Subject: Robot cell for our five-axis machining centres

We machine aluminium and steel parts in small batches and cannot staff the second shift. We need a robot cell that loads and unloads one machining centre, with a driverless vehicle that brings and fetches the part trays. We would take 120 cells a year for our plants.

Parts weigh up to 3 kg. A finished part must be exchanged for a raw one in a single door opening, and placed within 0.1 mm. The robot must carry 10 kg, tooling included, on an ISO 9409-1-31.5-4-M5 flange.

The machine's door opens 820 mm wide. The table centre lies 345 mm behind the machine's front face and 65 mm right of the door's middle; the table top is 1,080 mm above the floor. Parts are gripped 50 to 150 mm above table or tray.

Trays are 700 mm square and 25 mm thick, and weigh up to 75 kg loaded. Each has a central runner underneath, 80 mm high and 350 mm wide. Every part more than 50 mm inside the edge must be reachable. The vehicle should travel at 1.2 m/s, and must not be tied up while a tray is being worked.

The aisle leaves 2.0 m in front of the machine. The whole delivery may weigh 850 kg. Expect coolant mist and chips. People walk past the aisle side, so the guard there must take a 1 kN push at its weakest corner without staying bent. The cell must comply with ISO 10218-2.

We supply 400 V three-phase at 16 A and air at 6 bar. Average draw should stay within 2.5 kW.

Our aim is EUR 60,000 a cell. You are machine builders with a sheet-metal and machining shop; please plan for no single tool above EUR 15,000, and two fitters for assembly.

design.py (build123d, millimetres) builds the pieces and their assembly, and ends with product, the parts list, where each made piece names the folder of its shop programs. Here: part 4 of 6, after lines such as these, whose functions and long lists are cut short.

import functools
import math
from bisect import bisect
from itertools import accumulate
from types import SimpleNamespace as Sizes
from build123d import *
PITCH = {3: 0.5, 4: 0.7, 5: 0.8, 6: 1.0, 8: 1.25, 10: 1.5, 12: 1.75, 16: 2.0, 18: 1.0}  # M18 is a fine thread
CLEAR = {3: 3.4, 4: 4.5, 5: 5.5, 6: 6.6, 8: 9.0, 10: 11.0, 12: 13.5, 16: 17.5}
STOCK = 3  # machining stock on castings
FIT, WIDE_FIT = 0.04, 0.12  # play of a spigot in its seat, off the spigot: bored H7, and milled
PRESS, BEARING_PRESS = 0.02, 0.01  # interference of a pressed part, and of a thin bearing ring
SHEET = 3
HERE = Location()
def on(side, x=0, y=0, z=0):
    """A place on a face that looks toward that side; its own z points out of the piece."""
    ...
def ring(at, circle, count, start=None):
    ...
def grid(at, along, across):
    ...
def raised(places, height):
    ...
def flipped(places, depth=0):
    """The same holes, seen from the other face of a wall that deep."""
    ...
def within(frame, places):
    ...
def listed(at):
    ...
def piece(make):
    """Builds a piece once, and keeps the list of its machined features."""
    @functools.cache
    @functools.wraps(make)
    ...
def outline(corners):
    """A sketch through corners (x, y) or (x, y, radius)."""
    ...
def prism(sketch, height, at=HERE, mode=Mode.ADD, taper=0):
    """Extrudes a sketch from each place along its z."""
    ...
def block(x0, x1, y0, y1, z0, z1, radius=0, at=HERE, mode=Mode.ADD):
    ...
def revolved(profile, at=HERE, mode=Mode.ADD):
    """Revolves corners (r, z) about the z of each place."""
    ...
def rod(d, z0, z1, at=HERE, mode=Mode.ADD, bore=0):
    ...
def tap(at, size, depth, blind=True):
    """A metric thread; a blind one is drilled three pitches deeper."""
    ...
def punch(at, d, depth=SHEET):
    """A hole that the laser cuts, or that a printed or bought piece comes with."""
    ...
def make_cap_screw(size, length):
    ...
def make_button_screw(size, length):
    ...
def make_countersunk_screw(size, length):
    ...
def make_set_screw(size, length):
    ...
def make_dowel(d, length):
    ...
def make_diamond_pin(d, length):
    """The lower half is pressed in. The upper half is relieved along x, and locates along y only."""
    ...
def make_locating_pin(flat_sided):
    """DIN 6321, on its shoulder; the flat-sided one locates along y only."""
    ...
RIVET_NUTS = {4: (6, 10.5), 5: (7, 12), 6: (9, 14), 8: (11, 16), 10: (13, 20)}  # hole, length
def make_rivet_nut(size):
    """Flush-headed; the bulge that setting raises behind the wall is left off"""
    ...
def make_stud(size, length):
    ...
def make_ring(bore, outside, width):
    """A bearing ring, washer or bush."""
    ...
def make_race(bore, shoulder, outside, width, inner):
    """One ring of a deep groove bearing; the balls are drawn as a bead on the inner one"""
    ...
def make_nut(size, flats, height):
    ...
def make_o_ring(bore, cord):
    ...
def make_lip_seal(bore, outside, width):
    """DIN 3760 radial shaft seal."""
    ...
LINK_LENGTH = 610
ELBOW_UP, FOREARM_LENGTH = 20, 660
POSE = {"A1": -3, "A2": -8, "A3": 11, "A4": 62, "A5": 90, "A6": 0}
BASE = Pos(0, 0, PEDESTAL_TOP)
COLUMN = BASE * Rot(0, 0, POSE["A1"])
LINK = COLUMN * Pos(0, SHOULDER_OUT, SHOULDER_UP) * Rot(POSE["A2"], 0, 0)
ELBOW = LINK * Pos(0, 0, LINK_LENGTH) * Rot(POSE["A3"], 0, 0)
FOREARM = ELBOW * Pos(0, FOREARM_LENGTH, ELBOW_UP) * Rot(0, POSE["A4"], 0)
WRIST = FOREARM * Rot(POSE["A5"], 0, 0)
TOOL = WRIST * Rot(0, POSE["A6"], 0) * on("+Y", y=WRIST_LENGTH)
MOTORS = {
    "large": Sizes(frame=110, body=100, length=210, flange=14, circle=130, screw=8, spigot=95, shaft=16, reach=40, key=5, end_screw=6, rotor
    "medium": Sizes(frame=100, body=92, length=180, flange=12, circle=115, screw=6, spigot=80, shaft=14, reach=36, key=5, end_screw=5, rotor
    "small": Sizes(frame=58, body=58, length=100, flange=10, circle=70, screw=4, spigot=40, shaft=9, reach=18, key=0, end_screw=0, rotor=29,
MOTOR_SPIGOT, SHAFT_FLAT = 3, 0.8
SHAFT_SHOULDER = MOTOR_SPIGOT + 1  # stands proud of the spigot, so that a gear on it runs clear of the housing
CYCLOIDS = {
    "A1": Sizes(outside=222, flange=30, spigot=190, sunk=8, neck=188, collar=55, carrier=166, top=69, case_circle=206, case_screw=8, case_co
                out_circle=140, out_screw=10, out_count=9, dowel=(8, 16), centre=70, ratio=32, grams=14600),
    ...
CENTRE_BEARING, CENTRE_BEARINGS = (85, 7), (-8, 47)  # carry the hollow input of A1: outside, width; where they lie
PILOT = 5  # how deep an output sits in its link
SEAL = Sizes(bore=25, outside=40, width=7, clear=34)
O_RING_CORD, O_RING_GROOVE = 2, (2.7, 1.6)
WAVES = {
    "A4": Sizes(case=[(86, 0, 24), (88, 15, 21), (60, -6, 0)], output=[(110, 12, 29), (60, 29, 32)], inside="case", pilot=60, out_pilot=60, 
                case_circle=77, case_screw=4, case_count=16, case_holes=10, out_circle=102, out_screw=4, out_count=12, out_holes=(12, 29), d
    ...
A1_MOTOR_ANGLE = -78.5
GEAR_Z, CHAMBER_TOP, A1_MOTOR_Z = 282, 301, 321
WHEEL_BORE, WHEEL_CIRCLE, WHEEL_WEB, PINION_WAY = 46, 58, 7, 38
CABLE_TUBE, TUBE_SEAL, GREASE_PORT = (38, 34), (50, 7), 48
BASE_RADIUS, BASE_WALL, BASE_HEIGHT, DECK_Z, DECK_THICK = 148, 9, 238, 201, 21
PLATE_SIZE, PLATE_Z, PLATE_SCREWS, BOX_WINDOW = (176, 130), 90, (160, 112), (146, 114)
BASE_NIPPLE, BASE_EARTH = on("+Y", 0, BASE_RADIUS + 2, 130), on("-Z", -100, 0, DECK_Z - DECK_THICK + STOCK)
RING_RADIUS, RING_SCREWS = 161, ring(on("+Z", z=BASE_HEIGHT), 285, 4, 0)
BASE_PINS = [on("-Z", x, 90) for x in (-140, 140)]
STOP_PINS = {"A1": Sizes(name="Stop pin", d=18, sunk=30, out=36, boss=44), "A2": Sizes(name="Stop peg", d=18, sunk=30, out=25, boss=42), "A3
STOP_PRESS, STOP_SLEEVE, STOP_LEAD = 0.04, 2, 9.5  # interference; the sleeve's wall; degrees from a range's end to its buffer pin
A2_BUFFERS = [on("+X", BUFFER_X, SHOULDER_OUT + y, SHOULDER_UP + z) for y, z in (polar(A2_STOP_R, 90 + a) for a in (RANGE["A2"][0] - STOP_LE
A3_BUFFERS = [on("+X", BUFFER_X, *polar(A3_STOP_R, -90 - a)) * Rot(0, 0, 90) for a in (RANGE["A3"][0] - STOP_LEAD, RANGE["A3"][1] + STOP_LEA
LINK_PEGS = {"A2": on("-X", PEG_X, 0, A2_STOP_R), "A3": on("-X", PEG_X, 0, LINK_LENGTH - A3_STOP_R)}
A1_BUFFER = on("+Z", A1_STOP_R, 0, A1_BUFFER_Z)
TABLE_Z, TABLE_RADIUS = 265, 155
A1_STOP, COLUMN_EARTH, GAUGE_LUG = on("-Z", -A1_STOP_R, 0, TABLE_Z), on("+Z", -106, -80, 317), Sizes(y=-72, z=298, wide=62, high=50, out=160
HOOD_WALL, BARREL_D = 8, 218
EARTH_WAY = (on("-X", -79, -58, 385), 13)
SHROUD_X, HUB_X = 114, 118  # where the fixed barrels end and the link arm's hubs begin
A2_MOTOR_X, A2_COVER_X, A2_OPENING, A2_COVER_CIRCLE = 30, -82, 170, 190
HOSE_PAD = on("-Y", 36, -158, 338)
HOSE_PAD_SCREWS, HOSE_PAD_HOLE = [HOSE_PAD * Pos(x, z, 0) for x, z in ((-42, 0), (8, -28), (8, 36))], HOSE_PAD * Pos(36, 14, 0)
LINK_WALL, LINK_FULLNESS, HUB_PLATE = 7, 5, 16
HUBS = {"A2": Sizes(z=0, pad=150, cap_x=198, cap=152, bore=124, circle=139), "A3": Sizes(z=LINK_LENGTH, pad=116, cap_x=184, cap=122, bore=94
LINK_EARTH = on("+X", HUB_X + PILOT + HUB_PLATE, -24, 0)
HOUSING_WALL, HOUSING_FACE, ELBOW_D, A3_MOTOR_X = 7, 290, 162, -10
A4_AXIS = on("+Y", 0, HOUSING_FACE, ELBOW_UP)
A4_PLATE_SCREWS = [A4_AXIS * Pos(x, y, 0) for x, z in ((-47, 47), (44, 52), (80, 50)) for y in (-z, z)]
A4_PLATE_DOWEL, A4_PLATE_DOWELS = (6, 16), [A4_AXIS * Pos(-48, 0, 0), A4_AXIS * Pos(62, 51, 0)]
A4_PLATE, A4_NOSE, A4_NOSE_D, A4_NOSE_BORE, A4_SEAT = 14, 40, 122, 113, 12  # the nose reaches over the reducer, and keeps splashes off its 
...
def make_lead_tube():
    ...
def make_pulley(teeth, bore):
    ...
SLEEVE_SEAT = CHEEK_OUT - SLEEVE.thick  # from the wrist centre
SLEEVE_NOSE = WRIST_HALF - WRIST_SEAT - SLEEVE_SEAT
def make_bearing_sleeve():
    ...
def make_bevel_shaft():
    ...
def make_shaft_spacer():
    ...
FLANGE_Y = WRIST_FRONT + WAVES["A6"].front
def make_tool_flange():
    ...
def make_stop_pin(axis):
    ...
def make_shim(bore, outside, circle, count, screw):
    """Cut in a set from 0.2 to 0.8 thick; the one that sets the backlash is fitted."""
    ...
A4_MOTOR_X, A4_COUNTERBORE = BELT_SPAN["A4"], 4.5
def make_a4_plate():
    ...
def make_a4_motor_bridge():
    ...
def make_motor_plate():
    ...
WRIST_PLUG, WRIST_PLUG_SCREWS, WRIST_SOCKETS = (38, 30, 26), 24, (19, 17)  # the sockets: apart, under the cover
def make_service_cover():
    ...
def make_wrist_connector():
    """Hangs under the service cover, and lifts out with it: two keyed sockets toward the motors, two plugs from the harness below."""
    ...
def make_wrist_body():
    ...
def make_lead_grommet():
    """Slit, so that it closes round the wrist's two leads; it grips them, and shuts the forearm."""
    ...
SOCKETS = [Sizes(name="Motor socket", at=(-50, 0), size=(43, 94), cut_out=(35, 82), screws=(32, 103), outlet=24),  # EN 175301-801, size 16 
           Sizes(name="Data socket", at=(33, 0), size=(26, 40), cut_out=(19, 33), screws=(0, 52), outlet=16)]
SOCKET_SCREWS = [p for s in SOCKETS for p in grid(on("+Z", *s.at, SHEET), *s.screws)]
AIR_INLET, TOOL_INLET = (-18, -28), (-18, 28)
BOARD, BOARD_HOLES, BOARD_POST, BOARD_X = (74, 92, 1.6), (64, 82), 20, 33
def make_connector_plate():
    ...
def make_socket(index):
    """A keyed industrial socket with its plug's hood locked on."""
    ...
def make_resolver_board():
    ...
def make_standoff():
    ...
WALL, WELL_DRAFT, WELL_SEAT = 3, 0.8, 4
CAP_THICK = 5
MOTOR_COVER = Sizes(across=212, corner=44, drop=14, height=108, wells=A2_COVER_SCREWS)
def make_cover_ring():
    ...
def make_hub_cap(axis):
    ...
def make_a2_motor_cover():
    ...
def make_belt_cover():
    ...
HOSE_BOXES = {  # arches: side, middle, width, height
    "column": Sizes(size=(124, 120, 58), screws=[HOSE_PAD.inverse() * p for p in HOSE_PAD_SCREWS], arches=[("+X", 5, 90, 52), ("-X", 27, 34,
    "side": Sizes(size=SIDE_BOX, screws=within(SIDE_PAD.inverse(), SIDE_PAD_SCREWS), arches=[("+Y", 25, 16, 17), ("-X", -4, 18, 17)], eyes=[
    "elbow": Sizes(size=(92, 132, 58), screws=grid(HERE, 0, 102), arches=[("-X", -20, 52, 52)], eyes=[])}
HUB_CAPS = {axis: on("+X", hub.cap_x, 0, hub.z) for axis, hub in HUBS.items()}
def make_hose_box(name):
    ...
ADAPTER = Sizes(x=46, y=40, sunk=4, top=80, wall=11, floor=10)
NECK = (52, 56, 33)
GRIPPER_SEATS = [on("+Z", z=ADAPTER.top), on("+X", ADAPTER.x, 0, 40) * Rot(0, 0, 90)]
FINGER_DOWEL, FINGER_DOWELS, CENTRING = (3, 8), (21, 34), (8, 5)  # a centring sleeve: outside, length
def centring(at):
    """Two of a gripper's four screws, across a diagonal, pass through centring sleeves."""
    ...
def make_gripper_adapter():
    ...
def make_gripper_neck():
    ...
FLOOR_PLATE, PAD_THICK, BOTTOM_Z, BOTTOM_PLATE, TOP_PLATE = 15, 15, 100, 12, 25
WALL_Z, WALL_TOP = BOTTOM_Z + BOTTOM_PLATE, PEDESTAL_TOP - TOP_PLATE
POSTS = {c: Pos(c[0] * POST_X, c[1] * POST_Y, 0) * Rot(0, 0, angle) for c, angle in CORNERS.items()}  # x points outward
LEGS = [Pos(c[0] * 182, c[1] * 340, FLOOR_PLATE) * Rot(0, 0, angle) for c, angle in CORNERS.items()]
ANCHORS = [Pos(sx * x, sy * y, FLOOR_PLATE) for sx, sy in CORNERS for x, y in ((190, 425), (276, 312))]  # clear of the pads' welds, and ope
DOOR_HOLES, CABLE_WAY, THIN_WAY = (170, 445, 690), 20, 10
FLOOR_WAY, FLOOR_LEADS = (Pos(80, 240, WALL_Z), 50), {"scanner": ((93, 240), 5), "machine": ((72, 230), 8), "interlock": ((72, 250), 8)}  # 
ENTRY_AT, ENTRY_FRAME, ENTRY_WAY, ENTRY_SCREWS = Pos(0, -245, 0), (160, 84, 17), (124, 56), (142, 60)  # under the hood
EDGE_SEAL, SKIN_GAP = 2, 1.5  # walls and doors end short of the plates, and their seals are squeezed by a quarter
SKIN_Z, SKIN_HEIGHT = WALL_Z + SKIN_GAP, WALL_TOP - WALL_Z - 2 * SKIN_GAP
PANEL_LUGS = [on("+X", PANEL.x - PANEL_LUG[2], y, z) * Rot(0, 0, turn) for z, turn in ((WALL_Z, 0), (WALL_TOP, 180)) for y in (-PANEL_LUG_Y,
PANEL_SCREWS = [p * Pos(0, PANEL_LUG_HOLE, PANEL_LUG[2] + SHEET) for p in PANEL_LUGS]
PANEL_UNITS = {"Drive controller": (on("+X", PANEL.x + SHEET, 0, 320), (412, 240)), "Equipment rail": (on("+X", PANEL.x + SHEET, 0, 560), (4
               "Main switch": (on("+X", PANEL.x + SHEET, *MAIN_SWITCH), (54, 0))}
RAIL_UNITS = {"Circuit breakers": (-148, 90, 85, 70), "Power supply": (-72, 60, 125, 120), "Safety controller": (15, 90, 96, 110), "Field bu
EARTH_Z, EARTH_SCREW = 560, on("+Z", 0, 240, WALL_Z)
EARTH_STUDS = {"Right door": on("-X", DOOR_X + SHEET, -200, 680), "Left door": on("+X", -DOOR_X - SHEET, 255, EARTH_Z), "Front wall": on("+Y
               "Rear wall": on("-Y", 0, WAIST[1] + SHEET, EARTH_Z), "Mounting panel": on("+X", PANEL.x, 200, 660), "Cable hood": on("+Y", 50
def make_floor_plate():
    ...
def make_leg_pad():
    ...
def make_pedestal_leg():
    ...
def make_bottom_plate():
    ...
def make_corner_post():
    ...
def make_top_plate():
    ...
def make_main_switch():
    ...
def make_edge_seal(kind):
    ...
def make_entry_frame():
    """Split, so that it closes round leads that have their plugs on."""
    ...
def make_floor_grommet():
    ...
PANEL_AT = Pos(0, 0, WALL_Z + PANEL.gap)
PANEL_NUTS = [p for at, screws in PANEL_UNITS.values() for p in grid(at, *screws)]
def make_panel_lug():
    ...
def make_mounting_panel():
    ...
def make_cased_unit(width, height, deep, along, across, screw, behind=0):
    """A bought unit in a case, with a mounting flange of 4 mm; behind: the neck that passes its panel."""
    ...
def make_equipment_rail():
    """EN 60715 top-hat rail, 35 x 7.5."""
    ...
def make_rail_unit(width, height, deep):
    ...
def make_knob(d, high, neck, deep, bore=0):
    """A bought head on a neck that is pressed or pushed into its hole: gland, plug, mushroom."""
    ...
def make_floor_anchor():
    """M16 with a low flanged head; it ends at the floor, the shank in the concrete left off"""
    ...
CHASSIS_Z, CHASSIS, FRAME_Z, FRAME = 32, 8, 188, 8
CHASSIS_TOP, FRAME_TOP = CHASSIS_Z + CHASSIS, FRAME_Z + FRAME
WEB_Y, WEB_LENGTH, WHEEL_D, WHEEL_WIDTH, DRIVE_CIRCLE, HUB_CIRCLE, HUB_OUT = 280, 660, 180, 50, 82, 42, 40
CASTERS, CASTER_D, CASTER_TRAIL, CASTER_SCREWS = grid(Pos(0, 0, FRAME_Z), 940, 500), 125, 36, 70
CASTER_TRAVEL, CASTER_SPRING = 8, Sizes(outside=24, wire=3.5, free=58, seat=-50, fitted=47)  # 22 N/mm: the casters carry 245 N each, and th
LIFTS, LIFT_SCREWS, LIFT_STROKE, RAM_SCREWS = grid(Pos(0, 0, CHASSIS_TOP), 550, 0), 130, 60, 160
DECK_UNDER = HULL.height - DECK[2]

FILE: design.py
@piece
def make_drive_wheel():
    with BuildPart() as wheel:
        revolved([(10.05, 0), (WHEEL_D / 2, 0, 5), (WHEEL_D / 2, WHEEL_WIDTH, 5), (60, WHEEL_WIDTH), (56, 12), (10.05, 12)])
        punch(ring(Pos(0, 0, 12), HUB_CIRCLE, 4), CLEAR[8], 12)
    return wheel.part


@piece
def make_caster_plate():
    with BuildPart() as plate:
        block(-45, 45, -35, 35, -14, 0, 8)
        rod(56, -36, -14)
        rod(30.1, -36, -30, mode=Mode.SUBTRACT)
        rod(44.1, -30, CASTER_TRAVEL - 20, mode=Mode.SUBTRACT)
        rod(CASTER_SPRING.outside + 1, -30, CASTER_SPRING.seat + CASTER_SPRING.fitted, mode=Mode.SUBTRACT)
        tap(grid(HERE, CASTER_SCREWS, 0), 8, 14, blind=False)
    return plate.part


CASTER_AXLE = on("+Y", CASTER_TRAIL, 0, CASTER_D / 2 - FRAME_Z)


@piece
def make_caster_fork():
    axle = CASTER_AXLE.position
    with BuildPart() as fork:
        revolved([(0, -20), (22, -20), (22, -30), (15, -30), (15, -36 - CASTER_TRAVEL), (30, -36 - CASTER_TRAVEL), (30, -56), (0, -56)])
        cheek = outline([(-22, -46), (26, -46), (axle.X + 16, axle.Z - 14, 10), (axle.X - 14, axle.Z - 14, 10)])
        prism(cheek, 5, [on("-Y", y=y) for y in (-21, 26)])
        block(-22, 26, -26, 26, -56, -46)
        rod(14, -24, 24, CASTER_AXLE)
        rod(CASTER_SPRING.outside + 1, CASTER_SPRING.seat, -20, mode=Mode.SUBTRACT)
    return fork.part


@piece
def make_caster_wheel():
    with BuildPart() as wheel:
        revolved([(7.03, -20.9), (16, -20.9), (16, -19), (CASTER_D / 2, -19, 7), (CASTER_D / 2, 19, 7), (16, 19), (16, 20.9), (7.03, 20.9)])
    return wheel.part


@piece
def make_lift_case():
    with BuildPart() as case:
        block(-78, 78, -78, 78, 0, 10, 10)
        revolved([(0, 10), (62, 10), (62, 170), (40.05, 170), (40.05, 70 + LIFT_STROKE), (50.05, 70 + LIFT_STROKE), (50.05, 40), (0, 40)])
        block(-35, 35, 50, 135, 10, 100, 8)  # motor and belt
        punch(grid(Pos(0, 0, 10), LIFT_SCREWS, LIFT_SCREWS), CLEAR[8], 10)
    return case.part


@piece
def make_lift_ram():
    top = DECK_UNDER - CHASSIS_TOP
    with BuildPart() as ram:
        revolved([(0, 40), (50, 40), (50, 70), (40, 70), (40, top - 1), (0, top - 1)])
        block(-RAM_SCREWS / 2 - 12, RAM_SCREWS / 2 + 12, -42, 42, top - 18, top, 8)
        tap(grid(Pos(0, 0, top), RAM_SCREWS, 0), 8, 18, blind=False)
    return ram.part


@piece
def make_corner_scanner():
    with BuildPart() as scanner:
        revolved([(0, 0), (40, 0), (40, -4), (37, -6), (37, -28), (40, -30), (40, -70), (0, -70)])
        tap(grid(HERE, 50, 0), 5, 10)
    return scanner.part


# ================================================================ THE MACHINING CENTRE that the cell serves: its outside

HOST = Sizes(left=-1000, bow=28, right=1335, front=995, rear=3895, low=100, roof=2515, door=(-342, 712), gap=(-222, 600), sill=750, ceiling=2430, well=2250,
             room=(-700, 950, 1075, 2300, 750, 2405), head=(-365, 390, 1500, 1960, 2545, 3262))
HOST_TABLE = Sizes(x=255, y=1340, z=1080, d=500)  # run forward to its loading place, 1364 from A1
HOST_FITTINGS = {"saddle drive": (190, 530, 1900, 2060, HOST.ceiling, 2505), "cable chain": (320, 885, 1500, 1540, HOST.ceiling, 2462), "rear drive": (825, 1153, 3050, 3200, HOST.well, 2481),
                 "door drive": (-361, -259, 1250, 1330, HOST.ceiling, 2510), "cabinet lock": (1506, 1564, 1590, 1600, 1705, 1808)}


@piece
def make_host_enclosure():
    h = HOST
    with BuildPart() as shell:
        with BuildSketch(on("-Y", y=h.rear)):
            with BuildLine():
                Polyline((h.left, h.low), (h.right, h.low), (h.right, h.roof), (h.left, h.roof))
                ThreePointArc((h.left, h.roof), (h.left - h.bow, (h.low + h.roof) / 2), (h.left, h.low))
            make_face()
        extrude(amount=h.rear - h.front)
        block(-580, 985, 1180, 2350, h.ceiling, h.roof, mode=Mode.SUBTRACT)
        block(-580, 1190, 2350, 3720, h.well, h.roof, mode=Mode.SUBTRACT)
        block(*h.room, mode=Mode.SUBTRACT)
        block(*h.door, h.front, h.room[2], h.low, h.roof, mode=Mode.SUBTRACT)
        block(h.right, 1700, 1600, 2615, h.sill, h.roof - 5)  # control cabinet
        block(1676, 1682, 1600, 1606, 775, 2196, mode=Mode.SUBTRACT)
        block(-310, 122, 1500, 2080, 1945, h.head[4])  # spindle head
        rod(150, 1800, 1945, Pos(-94, 1750, 0))
        block(-106, 127, h.head[2] - 4, h.head[2], h.head[4] - 10, h.head[5] + 6)
        block(*h.head[:4], h.head[5], h.head[5] + 6, 40)
        block(h.head[0], 0, h.head[3], 2150, h.head[4], h.head[5] + 6)
        block(*h.room[:2], 2150, 2280, 1270, 1310)
        block(*h.room[:2], 2150, 2280, 985, 1030)
        for x0, x1 in zip(h.door, h.gap):  # the open doors
            block(*sorted((x0, x1)), h.front + 10, h.front + 70, h.sill + 5, h.roof - 60)
    return shell.part


@piece
def make_host_head():
    with BuildPart() as head:
        block(*HOST.head, 40)
    return head.part


@piece
def make_host_lining():
    x0, x1, y0, y1, z0, z1 = HOST.room
    with BuildPart() as lining:
        block(x0, x1, y0, y1, z0, z0 + 50)
        block(x0, x1, y1 - 20, y1, z0, z1)
    return lining.part


@piece
def make_host_plinth():
    h = HOST
    with BuildPart() as plinth:
        block(-900, 1290, h.front + 25, h.rear - 40, 25, h.low)
        block(*h.door, h.front + 25, h.room[2], h.low, 200)
        rod(160, 0, 25, grid(Pos(195, 2440, 0), 1990, 2660))
    return plinth.part


@piece
def make_host_apron():
    with BuildPart() as apron:
        block(*HOST.door, HOST.front, HOST.room[2], 200, HOST.sill)
    return apron.part


@piece
def make_host_beam():
    h = HOST
    with BuildPart() as beam:
        block(*h.gap, h.front + 5, h.front + 70, h.roof - 110, h.roof - 10)
        block(*h.door, h.front + 10, h.front + 70, h.roof - 60, h.roof - 10)
    return beam.part


@piece
def make_host_handle():
    with BuildPart() as handle:
        block(-18, 18, -70, -40, 0, 675, 6)
        block(-18, 18, -45, 0, 0, 40, at=[HERE, Pos(0, 0, 635)])
    return handle.part


@piece
def make_host_table():
    r, top = HOST_TABLE.d / 2, HOST_TABLE.z - HOST.sill
    with BuildPart() as table:
        revolved([(0, 50), (110, 50), (110, top - 60), (r, top - 60), (r, top), (0, top)])
        block(40, r + 10, -7, 7, top - 14, top, at=ring(HERE, 0, 8), mode=Mode.SUBTRACT)
    return table.part


@piece
def make_host_console():
    with BuildPart() as console:
        prism(outline([(1042, 1607), (975, 1400, 600), (880, 1020, 900), (702, 679), (767, 540), (887, 545), (1113, 1610)]), 380, on("-Y", y=980))
    return console.part


@piece
def make_host_panel():
    with BuildPart() as panel:
        prism(outline([(780, 1962), (1250, 2047, 70), (1295, 2238), (780, 2238)]), 10, on("-Y", y=HOST.front))
    return panel.part


@piece
def make_host_console_arm():
    with BuildPart() as arm:
        prism(outline([(928.6, 741), (1080, 741), (1098, 1127), (1010.5, 1127)]), 160, on("-Y", y=900))
        rod(84, 260, 741, Pos(1005, 810, 0))
        block(960, 1130, 800, HOST.front, 250, 340, 10)
    return arm.part


@piece
def make_host_fitting(name):
    with BuildPart() as fitting:
        block(*HOST_FITTINGS[name], 3)
    return fitting.part


# ================================================================ THE COPIES, in the order in which they go together

PARTS, BODIES, ORDER, JOINS = {}, {"frame": []}, [[]], []
PLACE, FLIP = {}, Rot(180, 0, 0)
ORANGE, DARK, BLACK, GREY, SILVER = "#f2640f paint", "#38393b paint", "#161617 paint", "#d6d6d7 paint", "#b4b4b1 paint"
IRON, A356, ALU, ALU_TUBE, ALU_SHEET, STEEL, PA12, ABS = "cast iron", "aluminium A356", "aluminium 6061-T6", "aluminium 6063-T6", "aluminium 5052-H32", "mild steel S235", "PA12", "ABS"
S355, CASE_STEEL, SHIM_STEEL, PATCH = "structural steel S355", "case-hardening steel 16MnCr5", "stainless steel 304", "nylon patch"


def copies(name, body_name, shape, places, about):
    """Adds copies of a piece to a body, and gives their names. shape: a piece's function, or that with its sizes."""
    make, *sizes = shape if isinstance(shape, tuple) else (shape,)
    entry = PARTS.setdefault(name, Sizes(build=functools.partial(make, *sizes), places=[], about=about))
    names = [f"{name}-{len(entry.places) + k + 1}" for k in range(len(listed(places)))]
    entry.places += listed(places)
    BODIES.setdefault(body_name, []).extend(names)
    PLACE.update(zip(names, listed(places)))
    return names


def made(name, body_name, shape, places, material, finish):
    return copies(name, body_name, shape, places, {"folder": name.lower().replace(" ", "_"), "material": material, "finish": finish})


def bought(name, body_name, shape, places, what, finish=None, grams=None, material=None, **more):
    about = {"bought": what, "finish": finish, "grams": grams, "material": material, **more}
    return copies(name, body_name, shape, places, {key: value for key, value in about.items() if value})


def toward(frame, way=(0, 0, 1)):
    return [round(v, 6) for v in (frame * Pos(*way)).position - frame.position]


def spot(frame, at=(0, 0, 0)):
    return [round(v, 4) for v in (frame * Pos(*at)).position]


def held_close(face, gear, pilot, pilot_z, size):
    """A link's pilot and its dowel hole are cut in one set-up, and held to each other."""
    on_pilot = spot(face, (0, pilot / 2, pilot_z))
    return {"datums": [spot(face, (0.375 * gear.out_circle, 0, 0)), on_pilot],
            "features": [{"at": on_pilot, "size": size, "position": 0.03}, {"at": spot(output_dowel(face, gear), (0, 0, -2)), "d": gear.dowel[0], "size": "H7", "position": 0.02}]}


def put(names, way=(0, 0, 1), travel=60, frame=HERE, **more):
    """A step of the assembly: the copies come from that way, as seen in the frame."""
    ORDER[-1].append({"put": names, "from": toward(frame, way), "travel": travel, **more})
    return names


def each(names, way=(0, 0, 1), travel=60):
    """Steps for copies that each come along a way of their own coordinates; those that come alike share one."""
    for common in dict.fromkeys(tuple(toward(PLACE[n], way)) for n in names):
        put([n for n in names if tuple(toward(PLACE[n], way)) == common], common, travel)
    return names


def steered(names, *moves):
    """A step along several straight moves, from the copies' place outward."""
    ORDER[-1].append({"put": names, "path": [list(move) for move in moves]})
    return names


def wound(names, how):
    ORDER[-1].append({"put": names, "in_place": how})
    return names


def begin():
    """What follows is built aside."""
    ORDER.append([])


def bring(group, way, travel, frame=HERE):
    steps = ORDER.pop()
    ORDER[-1].append({"group": group, "steps": steps})
    put(["@" + group], way, travel, frame)


def join(first, second, how):
    JOINS.extend([a, b, how] for a in first for b in second)


SCREW_HEADS = {"Cap": ("ISO4762", make_cap_screw, None), "Button": ("ISO7380", make_button_screw, "zinc steel"), "Countersunk": ("ISO10642", make_countersunk_screw, None)}


def screws(body_name, size, length, places, head="Cap", more=2, then=(), lock=None):
    """Screws that come along their axis; then: the further moves that take them out of a recess. All that move are locked; those on plastic covers and holders, with a dry patch and a low torque."""
    standard, make, finish = SCREW_HEADS[head]
    lock = lock or "thread lock" * (body_name != "frame")
    names = bought(f"{head} screw M{size}x{length}" + f", {lock}" * bool(lock), body_name, (make, size, length), listed(places), f"{standard} M{size}x{length}", finish)
    return steered(names, toward(PLACE[names[0]], (0, 0, length + more)), *then) if then else each(names, travel=length + more)


def dowels(body_name, dowel, places, holder):
    """Pressed half way into their holes."""
    d, length = dowel
    join(each(bought(f"Dowel {d}x{length}", body_name, (make_dowel, d, length), raised(listed(places), -length / 2), f"ISO2338 {d}x{length}"), travel=length + 2), holder, "press")


def diamond_pin(body_name, dowel, at, holder):
    """It clocks a piece that a pilot centres; x points away from that pilot, so the pin gives way to the scatter of their distance."""
    d, length = dowel
    pin = bought(f"Diamond pin {d}x{length}", body_name, (make_diamond_pin, d, length), at * Pos(0, 0, -length / 2), f"diamond locating pin {d} x {length}, hardened, with a press-fit shank", "steel", material="tool steel O1")
    join(each(pin, travel=length + 2), holder, "press")


def rivet_nuts(body_name, size, places, wall):
    if places:
        join(each(bought(f"Rivet nut M{size}", body_name, (make_rivet_nut, size), places, f"blind rivet nut M{size}, flush head", "zinc steel"), travel=RIVET_NUTS[size][1] + 2), wall, "crimp")


def liner(body_name, at, d, length, wall):
    """A rubber sleeve, flush in a hole that leads pass."""
    sleeve = bought(f"Cable liner {d}x{length}", body_name, (make_ring, d - (1.8 if d == CABLE_WAY else 3), d + 0.2, length), at * Pos(0, 0, -length), f"grommet sleeve {d} x {length}", "black rubber", material="rubber EPDM")
    join(each(sleeve, travel=length + 2), wall, "press")


def earth_lug(body_name, at):
    each(bought("Earth lug", body_name, (make_ring, 6.4, 12, 1), at, "toothed ring lug M6 for 2.5 mm2", "brass"), travel=12)


def earth_point(body_name, at):
    earth_lug(body_name, at)
    screws(body_name, 6, 8, at * Pos(0, 0, 1), "Button")


def studs(name, body_name, places, sheet):
    join(each(bought(name, body_name, (make_stud, 6, 12), places, "STUD M6x12"), (0, 0, -1), 14), sheet, "press")


def stud_nuts(body_name, places):
    each(bought("Nut M6", body_name, (make_nut, 6, 10, 5.2), places, "ISO4032 M6"), travel=12)


def earth_stud(name, sheet, body_name="frame"):
    """On a masked spot."""
    at = EARTH_STUDS[name]
    studs("Earth stud", body_name, at, sheet)
    earth_lug(body_name, at * Pos(0, 0, SHEET))
    stud_nuts(body_name, at * Pos(0, 0, SHEET + 1))


def thread(d, pitch, z0, z1, male=True):
    return [{"male": male, "d": d, "pitch": pitch, "from": [0, 0, z0], "to": [0, 0, z1]}]


def lock_nut(body_name, at, d, pitch):
    """Behind the sheet on whose face at lies."""
    return bought(f"Lock nut M{d}", body_name, (make_nut, d, d + 6, 5), at * Pos(0, 0, -SHEET) * FLIP, f"lock nut M{d} x {pitch}", "zinc steel", threads=thread(d, pitch, 0, 5, False))


def grease_plug(body_name, place):
    """Set with thread sealant."""
    return each(bought("Grease plug", body_name, (make_set_screw, 8, 8), place, "ISO4026 M8x8"), travel=12)


MOTOR_NAMES = {"large": "AC servomotor 400 V 1.8 kW 5.7 N m 4500 rpm with 24 V brake 9 N m, shaft seal and resolver", "medium": "AC servomotor 400 V 1 kW 3.2 N m 5000 rpm with 24 V brake 4.5 N m and resolver",
               "small": "AC servomotor 400 V 200 W 0.64 N m 6000 rpm with 24 V brake 1.3 N m and resolver"}
WAVE_UNIT = "sealed unit with crossed roller bearing and two input bearings"
REDUCER_NAMES = {"A1": "hollow cycloidal reducer size 50C, ratio 32, 490 N m, with main and input bearings", "A2": "cycloidal reducer size 60N, ratio 121, 600 N m, with main bearings",
                 "A3": "cycloidal reducer size 25N, ratio 108, 245 N m, with main bearings", "A4": "hollow strain wave reducer size 25, hat type, ratio 50, " + WAVE_UNIT,
                 "A5": "strain wave reducer size 17, cup type, ratio 100, " + WAVE_UNIT, "A6": "strain wave reducer size 17, slim wrist type made to order, ratio 50, " + WAVE_UNIT}
MOTOR, GEARS, BELTS = {}, {}, {}  # each axis's copies


def motor(axis, size, body_name, at, turn=0):
    m, title = MOTORS[size], size.capitalize() + " motor"
    inside = motor_layout(m)
    member = lambda name, body_of, shape, places, finish, share: bought(f"{title} {name}", body_of, shape, places, MOTOR_NAMES[size], finish, round(share * m.grams))
    housing = member("housing", body_name, (make_motor_housing, size), at, BLACK, 0.26)
    stator = member("stator", body_name, (make_motor_stator, size), at, "copper", 0.36)
    rotor = member("rotor", axis + " rotor", (make_motor_rotor, size), at * Rot(0, 0, turn), "steel", 0.22)
    rest = (member("brake", body_name, (make_motor_brake, size), at, "blackened steel", 0.11) + member("resolver", body_name, (make_resolver, size), at, "brass", 0.03)
            + member("bearing", body_name, (make_ring, 2 * inside.journal, 2 * inside.race, inside.width), [at * Pos(0, 0, z) for z in (-m.flange, inside.wall[0])], "steel", 0))
    MOTOR[axis] = Sizes(at=at, on=body_name, stator=stator, rotor=rotor, all=housing + stator + rotor + rest)
    return MOTOR[axis].all


def cycloid(axis, case_body, out_body, case_at, out_at, core):
    """The reducer with its O-ring."""
    gear, what = CYCLOIDS[axis], REDUCER_NAMES[axis]
    bore, outside, width = main_bearing(gear)
    case = bought(f"{axis} reducer case", case_body, (make_cycloid_case, axis), case_at, what, "blackened steel", round(0.38 * gear.grams), "steel C45")
    carrier = bought(f"{axis} reducer carrier", out_body, (make_cycloid_carrier, axis), out_at, what, "steel", round(0.48 * gear.grams), "steel C45")
    races = bought(f"{axis} main bearing", case_body, (make_ring, bore, outside, width), [case_at * Pos(0, 0, z) for z in (3 - gear.sunk, gear.collar - width)], what, "chrome", round(0.05 * gear.grams))
    if axis == "A1":
        races += bought("A1 input bearing", out_body, (make_ring, gear.centre - FIT, *CENTRE_BEARING), [out_at * Pos(0, 0, z) for z in CENTRE_BEARINGS], what, "chrome", 85)
    GEARS[axis] = Sizes(case=case, output=carrier, core=core)
    put(case + carrier + races + core)
    groove = gear.spigot - 2 * O_RING_GROOVE[1]
    wound(bought(f"{axis} O-ring", case_body, (make_o_ring, groove, O_RING_CORD), case_at * Pos(0, 0, -4), f"ORING {groove:g}x{O_RING_CORD}"), "opened")


def lip_seal(body_name, seat, casting):
    seal = bought("Shaft seal", body_name, (make_lip_seal, SEAL.bore, SEAL.outside, SEAL.width), seat * Pos(0, 0, -MOTOR_SPIGOT - SEAL.width - 3), "radial shaft seal DIN 3760 25x40x7", "black rubber", 9, "rubber NBR")
    join(each(seal, travel=20), casting, "press")

def wave(axis, case_body, out_body, case_at, out_at, turn=0):
    gear, what = WAVES[axis], REDUCER_NAMES[axis]
    GEARS[axis] = Sizes(case=bought(f"{axis} reducer case", case_body, (make_wave_case, axis), case_at, what, "blackened steel", round((0.82 - gear.out_share) * gear.grams), "steel C45"),
                        output=bought(f"{axis} reducer output", out_body, (make_wave_output, axis), out_at, what, "steel", round(gear.out_share * gear.grams), "steel C45"),
                        core=bought(f"{axis} wave generator", axis + " input", (make_wave_generator, axis), case_at * Rot(0, 0, turn), what, "steel", round(0.15 * gear.grams), "steel C45"))
    races = [bought(f"{axis} input bearing", out_body if z * gear.front > 0 else case_body, (make_ring, wave_shaft(axis) + FIT, *gear.bearing), case_at * Pos(0, 0, z), what, "chrome",
                    material="bearing steel 100Cr6")[0] for z in gear.races]
    return GEARS[axis].case + GEARS[axis].output + GEARS[axis].core + races


def pulley(name, body_name, at, teeth=SMALL_TEETH, bore=MOTORS["small"].shaft, way=1, turned_round=False):
    """at: where a flange toward the motor's side would begin; x points to the shaft's flat. Of each pair one is turned round, so that the belt runs between two flanges."""
    at = at * Pos(0, 0, PULLEY_LENGTH + PULLEY_FLANGE) * FLIP if turned_round else at
    wheel = each(made(name, body_name, (make_pulley, teeth, bore), at, ALU, "aluminium"), (0, 0, way), 25)
    each(bought("Pulley set screw, thread lock", body_name, (make_set_screw, 4, 6), at * on("+X", bore / 2 - SHAFT_FLAT + 6, 0, PULLEY_SCREW), "ISO4026 M4x6"), travel=12)
    return wheel


def belt(axis, body_name, at, teeth=SMALL_TEETH):
    length = round((2 * BELT_SPAN[axis] + (SMALL_TEETH + teeth) * BELT_PITCH / 2) / BELT_PITCH) * BELT_PITCH
    loop = bought(f"{axis} belt", body_name, (make_belt, BELT_SPAN[axis], teeth), at * Pos(0, 0, PULLEY_FLANGE + 0.5), f"toothed belt HTD {length}-5M-9", "black rubber", length // 25, "rubber CR")
    return wound(loop, "wound")  # endless, and laid over its pulleys with the motor slid in


def stop_pins(axis, body_name, places, casting, fixed=False):
    """A fixed pin has a sleeve stretched over it."""
    p = STOP_PINS[axis]
    pins = each(made(p.name, body_name, (make_stop_pin, axis), places, S355, "blackened steel" if axis == "A1" else ORANGE), travel=p.sunk + 5)
    join(pins, casting, "press")
    for pin in pins * fixed:
        outside, length = p.d + 2 * STOP_SLEEVE, p.out - 2
        sleeve = bought("Stop buffer" + f" {axis}" * (axis != "A1"), body_name, (make_ring, p.d - 0.2, outside, length), PLACE[pin], f"polyurethane sleeve {outside} x {p.d} x {length}, 92 Shore A", "#f2640f plastic", material="TPU")
        join(each(sleeve, travel=p.out + 2), [pin], "press")


def cross_pin(body_name, at, back, shaft):
    pin = bought("Cross pin", body_name, (make_dowel, CROSS_PIN + 2 * PRESS, 14), at * on("+X", -7, 0, back - CROSS_PIN_IN), "spring pin ISO 8752 2 x 14", "steel")
    join(each(pin, travel=18), shaft, "press")


def bearing(title, number, sizes, inner_body, outer_body, at):
    bore, _, outside, width = sizes
    what = f"sealed ball bearing {number}-2RS, {bore} x {outside} x {width}"
    return (bought(f"{title} inner ring", inner_body, (make_race, *sizes, True), at, what, "steel", material="bearing steel 100Cr6"),
            bought(f"{title} outer ring", outer_body, (make_race, *sizes, False), at, what, "steel", material="bearing steel 100Cr6"))


def centring_sleeves(seat):
    outside, length = CENTRING
    each(bought("Centring sleeve", "tool", (make_ring, 5.4, outside - 0.02, length), raised(centring(seat), -length / 2), "centring sleeve 8 h7 x 5 for M5", "steel", material="steel C45"), travel=8)


def gland(name, at, d, lead_d, size):
    each(bought(name, "frame", (make_knob, *size, d, 12, lead_d + 0.2), at, f"cable gland M{d} with strain relief", "chrome", round(d * d / 15), threads=thread(d, 1.5, 0, -12)), travel=15)
    each(lock_nut("frame", at, d, 1.5), travel=40)


def cabinet_sheet(name, shape, kind, turn, body_name="frame"):
    """A wall or door with its earth stud, and a foam seal along its upper and lower edge."""
    sheet = put(made(name, body_name, shape, turn * Pos(0, 0, SKIN_Z), STEEL, GREY))
    earth_stud(name, sheet, body_name)
    for z, way in ((SKIN_Z - EDGE_SEAL, -1), (SKIN_Z + SKIN_HEIGHT, 1)):
        join(put(bought(f"{kind} seal", body_name, (make_edge_seal, kind), turn * Pos(0, 0, z), f"self-adhesive foam edge seal 3 x {EDGE_SEAL}, for a {kind.lower()}", "grey rubber", material="foam"), (0, 0, way), 10), sheet, "glue")
    return sheet


# ---------------------------------------------------------------- pedestal

floor_plate = put(made("Floor plate", "frame", make_floor_plate, HERE, STEEL, BLACK))
leg_pads = put(made("Leg pad", "frame", make_leg_pad, LEGS, STEEL, GREY))
legs = put(made("Pedestal leg", "frame", make_pedestal_leg, raised(LEGS, PAD_THICK), STEEL, GREY))
bottom_plate = put(made("Bottom plate", "frame", make_bottom_plate, HERE, STEEL, GREY))
posts = put(made("Corner post", "frame", make_corner_post, raised(list(POSTS.values()), WALL_Z), STEEL, GREY))
top_plate = put(made("Top plate", "frame", make_top_plate, BASE, STEEL, GREY))
join(leg_pads, floor_plate, "weld")  # MAG fillets
JOINS += [[leg, disc, "weld"] for leg, disc in zip(legs, leg_pads)]
join(legs + posts, bottom_plate, "weld")
join(posts, top_plate, "weld")
panel_lugs = put(made("Panel lug", "frame", make_panel_lug, PANEL_LUGS, STEEL, GREY), (-1, 0, 0), 130)
join(panel_lugs[:2], bottom_plate, "weld")
join(panel_lugs[2:], top_plate, "weld")
anchors = bought("Floor anchor", "frame", make_floor_anchor, ANCHORS, "floor anchor M16 with flanged socket head", "zinc steel")
put(anchors, travel=110)
for name, form, at in zip(("Locating pin", "Diamond pin"), "BC", BASE_PINS):
    join(put(bought(name, "frame", (make_locating_pin, form == "C"), BASE * Pos(at.position), f"locating pin DIN 6321 {form} 10 x 10", "steel"), travel=20), top_plate, "press")
join(put(bought("Floor grommet", "frame", make_floor_grommet, FLOOR_WAY[0], "membrane cable entry 50 mm, three leads", "black rubber", material="rubber EPDM"), travel=20), bottom_plate, "press")
earth_point("frame", EARTH_SCREW)

begin()
panel = put(made("Mounting panel", "frame", make_mounting_panel, PANEL_AT, STEEL, "zinc steel"))
rivet_nuts("frame", 5, PANEL_NUTS, panel)
earth_stud("Mounting panel", panel)
bring("mounting panel", (1, 0, 0), 500)
screws("frame", 8, 12, PANEL_SCREWS, "Button")
for name, size, what, finish, grams in (
        ("Drive controller", (388, 300, 134), "six-axis robot drive controller 3 x 400 V 16 A with brake outputs, safe torque off and safely limited position and speed", DARK, 9800),
        ("Buffer module", (90, 80, 70), "capacitor buffer module 24 V 10 A for 2 s", SILVER, 900)):
    at, holes = PANEL_UNITS[name]
    each(bought(name, "frame", (make_cased_unit, *size, *holes, 5), at, what, finish, grams), travel=400)
    screws("frame", 5, 16, raised(grid(at, *holes), 4))
at, holes = PANEL_UNITS["Main switch"]
each(bought("Main switch", "frame", make_main_switch, at, "main switch 3 x 400 V 25 A with terminal shrouds and an extension shaft", "grey plastic", 280), travel=400)
screws("frame", 5, 16, raised(grid(at, *holes), 4))
at, holes = PANEL_UNITS["Equipment rail"]
begin()
din_rail = put(bought("Equipment rail", "frame", make_equipment_rail, at, "top-hat rail EN 60715 35 x 7.5", "zinc steel", 150))
for (name, (along, *size)), what, finish, grams in zip(RAIL_UNITS.items(), ("circuit breakers 3 x 16 A and 2 x 6 A", "power supply 400 V to 24 V 10 A 240 W with fused outputs", "two-channel safety controller 24 V",
                                                                            "field bus inputs, outputs and network switch 24 V", "protective earth terminal, ten ways"),
                                                       ("white plastic", "aluminium", "#e8b800 plastic", "grey plastic", "#7fa82a plastic"), (600, 900, 450, 350, 60)):
    join(put(bought(name, "frame", (make_rail_unit, *size), at * Pos(along, 0, 0), what + ", with rail clip", finish, grams), (0, 1, 0), 450), din_rail, "clamp")
bring("equipment rail", (1, 0, 0), 400)
screws("frame", 5, 16, raised(grid(at, *holes), 1))
put(bought("Cable entry frame", "frame", make_entry_frame, BASE, "split cable entry frame 160 x 84 with grommets and gasket, IP54", "black plastic", 190), travel=20)
screws("frame", 5, 25, grid(BASE * ENTRY_AT * Pos(0, 0, ENTRY_FRAME[2]), *ENTRY_SCREWS))

# ---------------------------------------------------------------- A1: built upside down on the column, then set on the pedestal

begin()
column = put(made("Rotating column", "column", make_rotating_column, COLUMN, IRON, ORANGE))
join(put(made("Cable tube", "column", make_cable_tube, COLUMN * Pos(0, 0, CHAMBER_TOP), "steel C45", "steel"), (0, 0, -1), 70), column, "glue")  # anaerobic retaining compound
begin()
motor_at = COLUMN * A1_MOTOR * Rot(0, 180, 0)
put(motor("A1", "large", "column", motor_at, 180 - A1_MOTOR_ANGLE))
at = COLUMN * A1_MOTOR * Rot(0, 0, A1_MOTOR_ANGLE) * Pos(0, 0, -SHAFT_SHOULDER - PINION_HUB)
a1_pinion = put(made("A1 pinion", "A1 rotor", make_a1_pinion, at, CASE_STEEL, "steel"), (0, 0, -1), 45)
put(bought("Pinion washer", "A1 rotor", (make_ring, 6.6, 22, 2), at * FLIP, "wide washer DIN 440 M6", "zinc steel", 6), (0, 0, -1), 30)
screws("A1 rotor", 6, 12, at * FLIP * Pos(0, 0, 2), "Button")
bring("A1 motor", (0, 0, 1), 300)
screws("column", 8, 25, flipped(motor_holes(motor_at, "large"), MOTORS["large"].flange))
grease_plug("column", COLUMN * A1_GREASE[1])
earth_point("column", COLUMN * COLUMN_EARTH)
liner("column", COLUMN * EARTH_WAY[0], EARTH_WAY[1], HOOD_WALL - 1, column)
stop_pins("A1", "column", COLUMN * A1_STOP, column)
begin()
gear, at = CYCLOIDS["A1"], on("-Z", z=TABLE_Z)
cycloid("A1", "column", "frame", COLUMN * at, BASE * at,
        bought("A1 reducer input", "A1 input", make_hollow_input, COLUMN * Rot(0, 0, A1_MOTOR_ANGLE) * at, REDUCER_NAMES["A1"], "steel", round(0.04 * gear.grams), "steel C45"))
wheel_at = COLUMN * Rot(0, 0, A1_MOTOR_ANGLE) * Pos(0, 0, GEAR_Z)
a1_wheel = put(made("A1 centre gear", "A1 input", make_a1_centre_gear, wheel_at, "alloy steel 42CrMo4", "steel"), travel=20)
screws("A1 input", 5, 16, ring(wheel_at * Pos(0, 0, WHEEL_WEB), WHEEL_CIRCLE, 6))
bring("A1 reducer", (0, 0, -1), 125)
screws("column", 8, 40, case_holes(COLUMN * at * Pos(0, 0, gear.flange), gear))
begin()
base = put(made("Base frame", "frame", make_base_frame, BASE, IRON, "#222224 paint"))
stop_pins("A1", "frame", BASE * A1_BUFFER, base, fixed=True)
join(put(bought("Tube seal", "frame", (make_lip_seal, CABLE_TUBE[0], *TUBE_SEAL), BASE * on("-Z", z=DECK_Z - PILOT - 1), "radial shaft seal DIN 3760 38x50x7", "black rubber", 10, "rubber NBR"), travel=20), base, "press")
put(made("Cover ring", "frame", make_cover_ring, BASE * Pos(0, 0, BASE_HEIGHT), ABS, "#38393b plastic"), travel=30)
screws("frame", 4, 12, within(BASE, raised(RING_SCREWS, WELL_SEAT)), more=24, lock=PATCH)
diamond_pin("frame", gear.dowel, output_dowel(BASE * on("+Z", z=DECK_Z - PILOT), gear), base)
bring("base", (0, 0, -1), 90)
screws("frame", 10, 30, output_holes(BASE * on("-Z", z=DECK_Z - DECK_THICK + STOCK), gear), lock="thread lock")
each(bought("Grease elbow", "frame", (make_knob, 12, 14, 8, 8, 3), BASE * A1_GREASE[0], "push-in elbow M8 for a 6 mm tube", "brass", 12, threads=thread(8, PITCH[8], 0, -8)), travel=12)
each(bought("Grease nipple", "frame", (make_knob, 13, 12, 8, 9, 3), BASE * BASE_NIPPLE, "grease nipple M8 with a cap, and a push-in end for a 6 mm tube", "brass", 12, threads=thread(8, PITCH[8], 0, -9)), travel=12)
earth_point("frame", BASE * BASE_EARTH)
bring("turning base", (0, 0, 1), 40)
for side, places in ((-1, FOOT_SCREWS[:2]), (1, FOOT_SCREWS[2:])):
    screws("frame", 16, 45, within(BASE, places), more=6, then=[(side * 200, 0, 0)])

begin()
at = BASE * BOX_AT
connector_plate = put(made("Connector plate", "frame", make_connector_plate, at, STEEL, DARK))
join(put(bought("Board standoff", "frame", make_standoff, grid(at * Pos(BOARD_X, 0, SHEET) * FLIP, *BOARD_HOLES), f"STANDOFF M3x{BOARD_POST}"), (0, -1, 0), 25), connector_plate, "press")  # self-clinching
rivet_nuts("frame", 4, within(at, SOCKET_SCREWS), connector_plate)
for k, (s, what, grams) in enumerate(zip(SOCKETS, ("keyed motor connector, size 16 B, 32 poles and earth 500 V 16 A, with locked hood", "keyed data connector 12 poles with locked hood"), (560, 180))):
    each(bought(s.name, "frame", (make_socket, k), at * Pos(*s.at, SHEET), what, "#77797c paint", grams), travel=20)
    screws("frame", 4, 16, grid(at * Pos(*s.at, SHEET + 4), *s.screws))
each(bought("Air coupling", "frame", (make_knob, 18, 24, 14, 10, 6), at * Pos(*AIR_INLET, SHEET), "bulkhead push-in coupling 6 mm", "brass", 25, threads=thread(14, 1, 0, -10)), travel=12)
each(lock_nut("frame", at * Pos(*AIR_INLET, SHEET), 14, 1), travel=12)
each(bought("Tool socket", "frame", (make_knob, 16, 14, 12, 10), at * Pos(*TOOL_INLET, SHEET), "keyed M12 feed-through, 12 poles 30 V 1.5 A, with its plug", "chrome", 22, threads=thread(12, 1, 0, -10)), travel=12)
each(lock_nut("frame", at * Pos(*TOOL_INLET, SHEET), 12, 1), travel=12)
BOARD_AT = at * Pos(BOARD_X, 0, SHEET - BOARD_POST) * FLIP
each(made("Resolver board", "frame", make_resolver_board, BOARD_AT, "FR4", "green plastic"), travel=20)
screws("frame", 3, 6, grid(BOARD_AT * Pos(0, 0, BOARD[2]), *BOARD_HOLES))
bring("connector panel", (0, -1, 0), 60)
screws("frame", 5, 10, grid(at * Pos(0, 0, SHEET), *PLATE_SCREWS))

# ---------------------------------------------------------------- A2 and A3


def main_drive(axis, size, body_name, out_body, casting, seat, case_at, out_at):
    """Seal, reducer and motor of an axis whose motor lies in line with it."""
    m, gear = MOTORS[size], CYCLOIDS[axis]
    at, spur = seat * FLIP * Rot(0, 0, -90), round((case_at.position - seat.position).length)
    length = m.reach + {"A2": 35, "A3": 70}[axis]
    lip_seal(body_name, seat, casting)
    begin()
    cycloid(axis, body_name, out_body, case_at, out_at,
            bought(f"{axis} reducer input gear", axis + " rotor", (make_input_gear, size, spur, length), at, REDUCER_NAMES[axis], "steel", round(0.04 * gear.grams), "steel C45"))
    bring(axis + " reducer", (0, 0, 1), 130, case_at)
    screws(body_name, gear.case_screw, CASE_SCREW_LENGTH[axis], case_holes(case_at * Pos(0, 0, gear.flange), gear))
    put(motor(axis, size, body_name, at), (0, 0, -1), 170, at)
    screws(body_name, m.screw, {"A2": 25, "A3": 20}[axis], flipped(motor_holes(at, size), m.flange))
    screws(axis + " rotor", m.end_screw, length - m.reach + 10, at * Pos(0, 0, length))


main_drive("A2", "large", "column", "link arm", column, COLUMN * A2_AT("-X", A2_MOTOR_X), COLUMN * A2_AT("+X", CASE_X["A2"]), LINK * on("+X", CASE_X["A2"]))
grease_plug("column", COLUMN * A2_GREASE)
stop_pins("A2", "column", within(COLUMN, A2_BUFFERS), column, fixed=True)
at = COLUMN * A2_AT("-X", A2_COVER_X)
each(made("A2 motor cover", "column", make_a2_motor_cover, at, ABS, "#1d1e1f plastic"), travel=110)
screws("column", 5, 12, within(at, raised(MOTOR_COVER.wells, WELL_SEAT)), more=MOTOR_COVER.height, lock=PATCH)
each(made("Column hose box", "column", (make_hose_box, "column"), COLUMN * HOSE_PAD, ABS, "#38393b plastic"), travel=20)
screws("column", 5, 65, within(COLUMN, raised(HOSE_PAD_SCREWS, HOSE_BOXES["column"].size[2])), lock=PATCH)


def hub_screws(axis):
    gear, floor = CYCLOIDS[axis], LINK * on("+X", HUB_X + PILOT + HUB_PLATE, 0, HUBS[axis].z)
    screws("link arm", gear.out_screw, 30, output_holes(floor, gear))
    grease_plug("link arm", floor)


begin()
link = put(made("Link arm", "link arm", make_link_arm, LINK, A356, ORANGE))
for axis, hub in HUBS.items():
    stop_pins(axis, "link arm", LINK * LINK_PEGS[axis], link)
    dowels("link arm", CYCLOIDS[axis].dowel, output_dowel(LINK * on("-X", HUB_X + PILOT, 0, hub.z), CYCLOIDS[axis]), link)
bring("link arm", (1, 0, 0), 60, LINK)
hub_screws("A2")
earth_point("link arm", LINK * LINK_EARTH)

begin()
housing = put(made("Arm housing", "arm housing", make_arm_housing, ELBOW, A356, ORANGE))
main_drive("A3", "medium", "arm housing", "link arm", housing, ELBOW * on("-X", A3_MOTOR_X), ELBOW * on("+X", CASE_X["A3"]), LINK * on("+X", CASE_X["A3"], 0, LINK_LENGTH))
grease_plug("arm housing", ELBOW * A3_GREASE)
stop_pins("A3", "arm housing", within(ELBOW, A3_BUFFERS), housing, fixed=True)
dowels("arm housing", A4_PLATE_DOWEL, within(ELBOW, A4_PLATE_DOWELS), housing)
bring("elbow", (-1, 0, 0), 60, LINK)
hub_screws("A3")
for axis, name in (("A2", "Lower hub cap"), ("A3", "Upper hub cap")):
    CAP_AT = LINK * HUB_CAPS[axis]
    each(made(name, "link arm", (make_hub_cap, axis), CAP_AT, PA12, ORANGE), travel=20)
    screws("link arm", 4, 12, ring(CAP_AT * Pos(0, 0, CAP_THICK), HUBS[axis].circle, 4), "Button", lock=PATCH)

# ---------------------------------------------------------------- the in-line wrist, built aside

begin()
forearm = put(made("Forearm", "forearm", make_forearm, FOREARM, A356, ORANGE))
SLEEVE_AT = FOREARM * on("-X", -SLEEVE_SEAT)
begin()
wrist_body = put(made("Wrist body", "wrist", make_wrist_body, WRIST, ALU, ORANGE))
gear, at = WAVES["A5"], on("+X", A5_SEAT_X)
A5_FACE = WRIST * A5_OUTPUT * Pos(0, 0, gear.front)
dowels("wrist", gear.dowel, output_dowel(A5_FACE, gear), wrist_body)
grease_plug("wrist", within(WRIST, WRIST_GREASE))
bring("wrist body", (0, 1, 0), 110, FOREARM)
put(wave("A5", "forearm", "wrist", FOREARM * at, WRIST * A5_OUTPUT), (1, 0, 0), 45, FOREARM)
screws("forearm", gear.case_screw, 16, case_holes(FOREARM * at * Pos(0, 0, gear.case_holes[1]), gear))
screws("wrist", gear.out_screw, 14, flipped(output_holes(A5_FACE, gear), WRIST_WEB), more=72)
at = SLEEVE_AT * Pos(0, 0, SLEEVE_NOSE)
fork_ring, outer = bearing("Fork bearing", 6805, FORK_BEARING, "forearm", "wrist", at)
put(fork_ring + outer, (0, 0, 1), 40, SLEEVE_AT)
spring = FORK_SPRING
each(bought("Fork spring", "forearm", (make_ring, spring.bore, spring.outside, spring.fitted), at * Pos(0, 0, FORK_BEARING[3]),
            f"wave spring {spring.bore} x {spring.outside}, free height {spring.free}, 80 N at {spring.fitted}", "steel", 1, "spring steel"), travel=32)  # drawn flat
seal = bought("Wrist seal", "wrist", (make_lip_seal, *WRIST_SEAL), WRIST * on("-X", WRIST_SEAL[2] + 0.5 - WRIST_HALF), "radial shaft seal 30x37x4", "black rubber", 3, "rubber FKM")
join(outer + each(seal, travel=30), wrist_body, "press")
each(made("Bevel shim", "forearm", (make_shim, SLEEVE.body, SLEEVE.flange, SLEEVE.circle, 4, 4), SLEEVE_AT * Pos(0, 0, -BEVEL_SHIM), SHIM_STEEL, "steel"), travel=10)

begin()
bevel_shaft = put(made("Bevel shaft", "A6 shaft", make_bevel_shaft, SLEEVE_AT, "alloy steel 42CrMo4", "steel"))
near, far = (bearing("Shaft bearing", 6801, SHAFT_BEARING, "A6 shaft", "forearm", SLEEVE_AT * Pos(0, 0, z)) for z in (SLEEVE_NOSE, SLEEVE.thick - SHAFT_BEARING[3]))
put(near[0] + near[1], (0, 0, 1), 55, SLEEVE_AT)  # pressed by its inner ring, with the shaft's collar on the anvil
sleeve = put(made("Bearing sleeve", "forearm", make_bearing_sleeve, SLEEVE_AT, "steel C45", "blackened steel"), (0, 0, 1), 55, SLEEVE_AT)  # a tube backs that bearing's outer ring
put(far[0] + far[1], (0, 0, 1), 26, SLEEVE_AT)  # pressed by both rings, with shaft and sleeve on a stepped anvil
join(near[0] + far[0], bevel_shaft, "press")
join(near[1] + far[1], sleeve, "press")
BEVEL = "straight bevel gear of a lapped pair, module {}, {} teeth, case hardened"
bevel_pinion = put(bought("Bevel pinion", "A6 shaft", (make_bevel_gear, *BEVEL_TEETH, PINION_BACK), FOREARM * on("-X"), BEVEL.format(BEVEL_MODULE, BEVEL_TEETH[0]), "steel", material=CASE_STEEL),
                   (0, 0, -1), 20, SLEEVE_AT)
join(bevel_pinion, bevel_shaft, "press")
cross_pin("A6 shaft", FOREARM * on("-X"), PINION_BACK, bevel_shaft)
bring("bevel cartridge", (0, 0, 1), 50, SLEEVE_AT)
screws("forearm", 4, 12, ring(SLEEVE_AT * Pos(0, 0, SLEEVE.thick), SLEEVE.circle, 4))
each(made("Shaft spacer", "A6 shaft", make_shaft_spacer, SLEEVE_AT * Pos(0, 0, SLEEVE.thick), "steel C45", "steel"), travel=25)

gear, at = WAVES["A6"], on("+Y", y=WRIST_FRONT)
each(made("Wheel shim", "wrist", (make_shim, gear.pilot, gear.case[0][0], gear.case_circle, gear.case_count, gear.case_screw), WRIST * at * Pos(0, 0, -BEVEL_SHIM), SHIM_STEEL, "steel"), travel=10)
begin()
A6_OUT = WRIST * Rot(0, POSE["A6"], 0)
put(wave("A6", "wrist", "tool", WRIST * at, A6_OUT * at))
bevel_wheel = put(bought("Bevel wheel", "A6 input", (make_bevel_gear, *BEVEL_TEETH[::-1], WHEEL_BACK), WRIST * on("+Y"), BEVEL.format(BEVEL_MODULE, BEVEL_TEETH[1]), "steel", material=CASE_STEEL),
                  (0, -1, 0), 20, WRIST)
join(bevel_wheel, GEARS["A6"].core, "press")
cross_pin("A6 input", WRIST * on("+Y"), WHEEL_BACK, GEARS["A6"].core)
bring("A6 reducer", (0, 1, 0), 50, WRIST)
screws("wrist", 3, 30, case_holes(WRIST * at * Pos(0, 0, gear.case_holes[1]), gear))
at = A6_OUT * on("+Y", y=FLANGE_Y)
begin()
tool_flange = put(made("Tool flange", "tool", make_tool_flange, at, "steel C45", "blackened steel"))
join(each(bought("Tool pin", "tool", (make_dowel, FLANGE.pin, 12), TOOL * Pos(FLANGE.circle / 2, 0, -5.5), "ISO2338 5x12"), travel=15), tool_flange, "press")
diamond_pin("tool", gear.dowel, output_dowel(at, gear) * FLIP, tool_flange)
bring("tool flange", (0, 0, 1), 15, at)  # on liquid gasket: its pilot shuts the way for the anvil
screws("tool", 3, 16, output_holes(at * Pos(0, 0, FLANGE.plate), gear))
each(bought("Gauge plug", "forearm", (make_set_screw, 6, 6), FOREARM * A5_GAUGE_AT, "ISO4026 M6x6"), travel=12)

for axis, cheek, driven_body, clocked in (("A5", CHEEKS[0], "A5 input", 0), ("A6", CHEEKS[1], "A6 shaft", 90)):  # each lead leaves at the top rear corner
    at = FOREARM * WRIST_MOTORS[axis]
    driven = pulley("Small pulley", driven_body, FOREARM * cheek * Pos(0, 0, PULLEY_GAP), way=-1 if axis == "A5" else 1, turned_round=axis == "A5")
    begin()
    put(motor(axis, "small", "forearm", at * Rot(0, 0, clocked), -clocked))
    each(made("Motor plate", "forearm", make_motor_plate, at, ALU_SHEET, "aluminium"), travel=25)
    screws("forearm", 4, 10, motor_holes(at * Pos(0, 0, MOTOR_PLATE[2]), "small"))
    driver = pulley("Small pulley", axis + " rotor", at * Pos(0, 0, PULLEY_GAP), way=-1 if axis == "A6" else 1, turned_round=axis == "A6")
    bring(axis + " motor", (0, 0, 1), 110, at)
    screws("forearm", 4, 12, grid(at * Pos(0, 0, MOTOR_PLATE[2]), *MOTOR_PLATE_SCREWS))
    BELTS[axis] = Sizes(driver=driver, driven=driven, belt=belt(axis, "forearm", at * Pos(0, 0, PULLEY_GAP)))

gear, A4_GEAR, at = WAVES["A4"], A4_AXIS * Pos(0, 0, A4_SEAT), FOREARM * on("-Y", y=FOREARM_REAR)
A4_OUT = FOREARM * on("+Y", y=HOUSING_FACE + A4_SEAT - FOREARM_LENGTH)
diamond_pin("forearm", gear.dowel, output_dowel(at, gear), forearm)
each(made("Lead tube", "forearm", make_lead_tube, at * Pos(0, 0, -LEAD_SEAT), "acetal (POM)", "black plastic"), travel=20)
grommet = bought("Lead grommet", "forearm", make_lead_grommet, FOREARM * on("+Y", y=FOREARM_REAR + FOREARM_END), "split cable grommet 28 mm for two 8 mm leads, with strain relief", "black rubber", material="rubber NBR")
join(steered(grommet, toward(FOREARM, (0, 50, 0)), toward(FOREARM, (0, 0, 80))), forearm, "press")
put(wave("A4", "arm housing", "forearm", ELBOW * A4_GEAR, A4_OUT, 90), (0, -1, 0), 65, ELBOW)
screws("forearm", gear.out_screw, 25, flipped(output_holes(A4_OUT * Pos(0, 0, gear.out_holes[0]), gear)))
put(made("A4 plate", "arm housing", make_a4_plate, ELBOW * A4_AXIS, ALU, ORANGE), (0, -1, 0), 65, ELBOW)
screws("arm housing", gear.case_screw, 16, case_holes(ELBOW * A4_AXIS * on("-Z", z=A4_COUNTERBORE), gear), more=6)
A4_MOTOR = ELBOW * A4_AXIS * Pos(A4_MOTOR_X, 0, -BRIDGE[2])
driven = pulley("Large pulley", "A4 input", ELBOW * A4_AXIS * Pos(0, 0, PULLEY_GAP - BRIDGE[2]) * Rot(0, 0, 90), LARGE_TEETH, gear.shaft, turned_round=True)
begin()
put(motor("A4", "small", "arm housing", A4_MOTOR * Rot(0, 0, 90), -90))
each(made("A4 motor bridge", "arm housing", make_a4_motor_bridge, A4_MOTOR, ALU, "aluminium"), travel=25)
screws("arm housing", 4, 10, motor_holes(A4_MOTOR * Pos(0, 0, MOTOR_PLATE[2]), "small"), "Button")
driver = pulley("Small pulley", "A4 rotor", A4_MOTOR * Pos(0, 0, PULLEY_GAP))
bring("A4 motor", (0, 0, -1), 30, A4_MOTOR)
screws("arm housing", 4, 30, flipped(grid(A4_MOTOR, *BRIDGE_SCREWS)))
BELTS["A4"] = Sizes(driver=driver, driven=driven, belt=belt("A4", "arm housing", A4_MOTOR * Rot(0, 0, 180) * Pos(0, 0, PULLEY_GAP), LARGE_TEETH))
bring("in-line wrist", (0, 1, 0), 125, ELBOW)  # on liquid gasket
for way, places in ((1, A4_PLATE_SCREWS[::2]), (-1, A4_PLATE_SCREWS[1::2])):
    screws("arm housing", 6, 25, within(ELBOW, raised(places, A4_PLATE)), then=[toward(ELBOW, (0, 0, way * 120))])
each(made("Belt cover", "forearm", make_belt_cover, within(FOREARM, CHEEKS), ABS, "#f2640f plastic"), travel=30)  # its rim and the service cover take liquid gasket
screws("forearm", 4, 12, within(FOREARM, raised(BELT_COVER_SCREWS, WELL_SEAT)), more=24, lock=PATCH)
begin()
at = FOREARM * SERVICE_AT
put(made("Service cover", "forearm", make_service_cover, at, ALU_SHEET, ORANGE))
each(bought("Wrist connector", "forearm", make_wrist_connector, at, "pair of keyed hybrid motor connectors, 12 poles 630 V 5 A, in one housing", "black plastic", 60), (0, 0, -1), 10)
screws("forearm", 4, 10, grid(at * Pos(0, 0, SHEET), WRIST_PLUG_SCREWS, 0), "Button")
bring("service cover", (0, 0, 1), 45, at)
screws("forearm", 4, 10, grid(at * Pos(0, 0, SHEET), *SERVICE_SCREWS), "Button")

# ---------------------------------------------------------------- grippers and dress pack

each(made("Gripper adapter", "tool", make_gripper_adapter, TOOL, ALU, "aluminium"), travel=20)
screws("tool", 5, 16, ring(TOOL * Pos(0, 0, ADAPTER.floor), FLANGE.circle, 4))
centring_sleeves(TOOL * GRIPPER_SEATS[0])
each(made("Gripper neck", "tool", make_gripper_neck, TOOL * GRIPPER_SEATS[0], ALU, "#2a2a2c paint"), travel=20)
GRIPPER_AT, GRIPPERS = [TOOL * GRIPPER_SEATS[0] * Pos(0, 0, NECK[2]), TOOL * GRIPPER_SEATS[1]], []
GRIPPER_NAME = "pneumatic parallel gripper, 40 bore cylinder at 6 bar, rack and pinion, 10 mm a jaw, with position sensors"
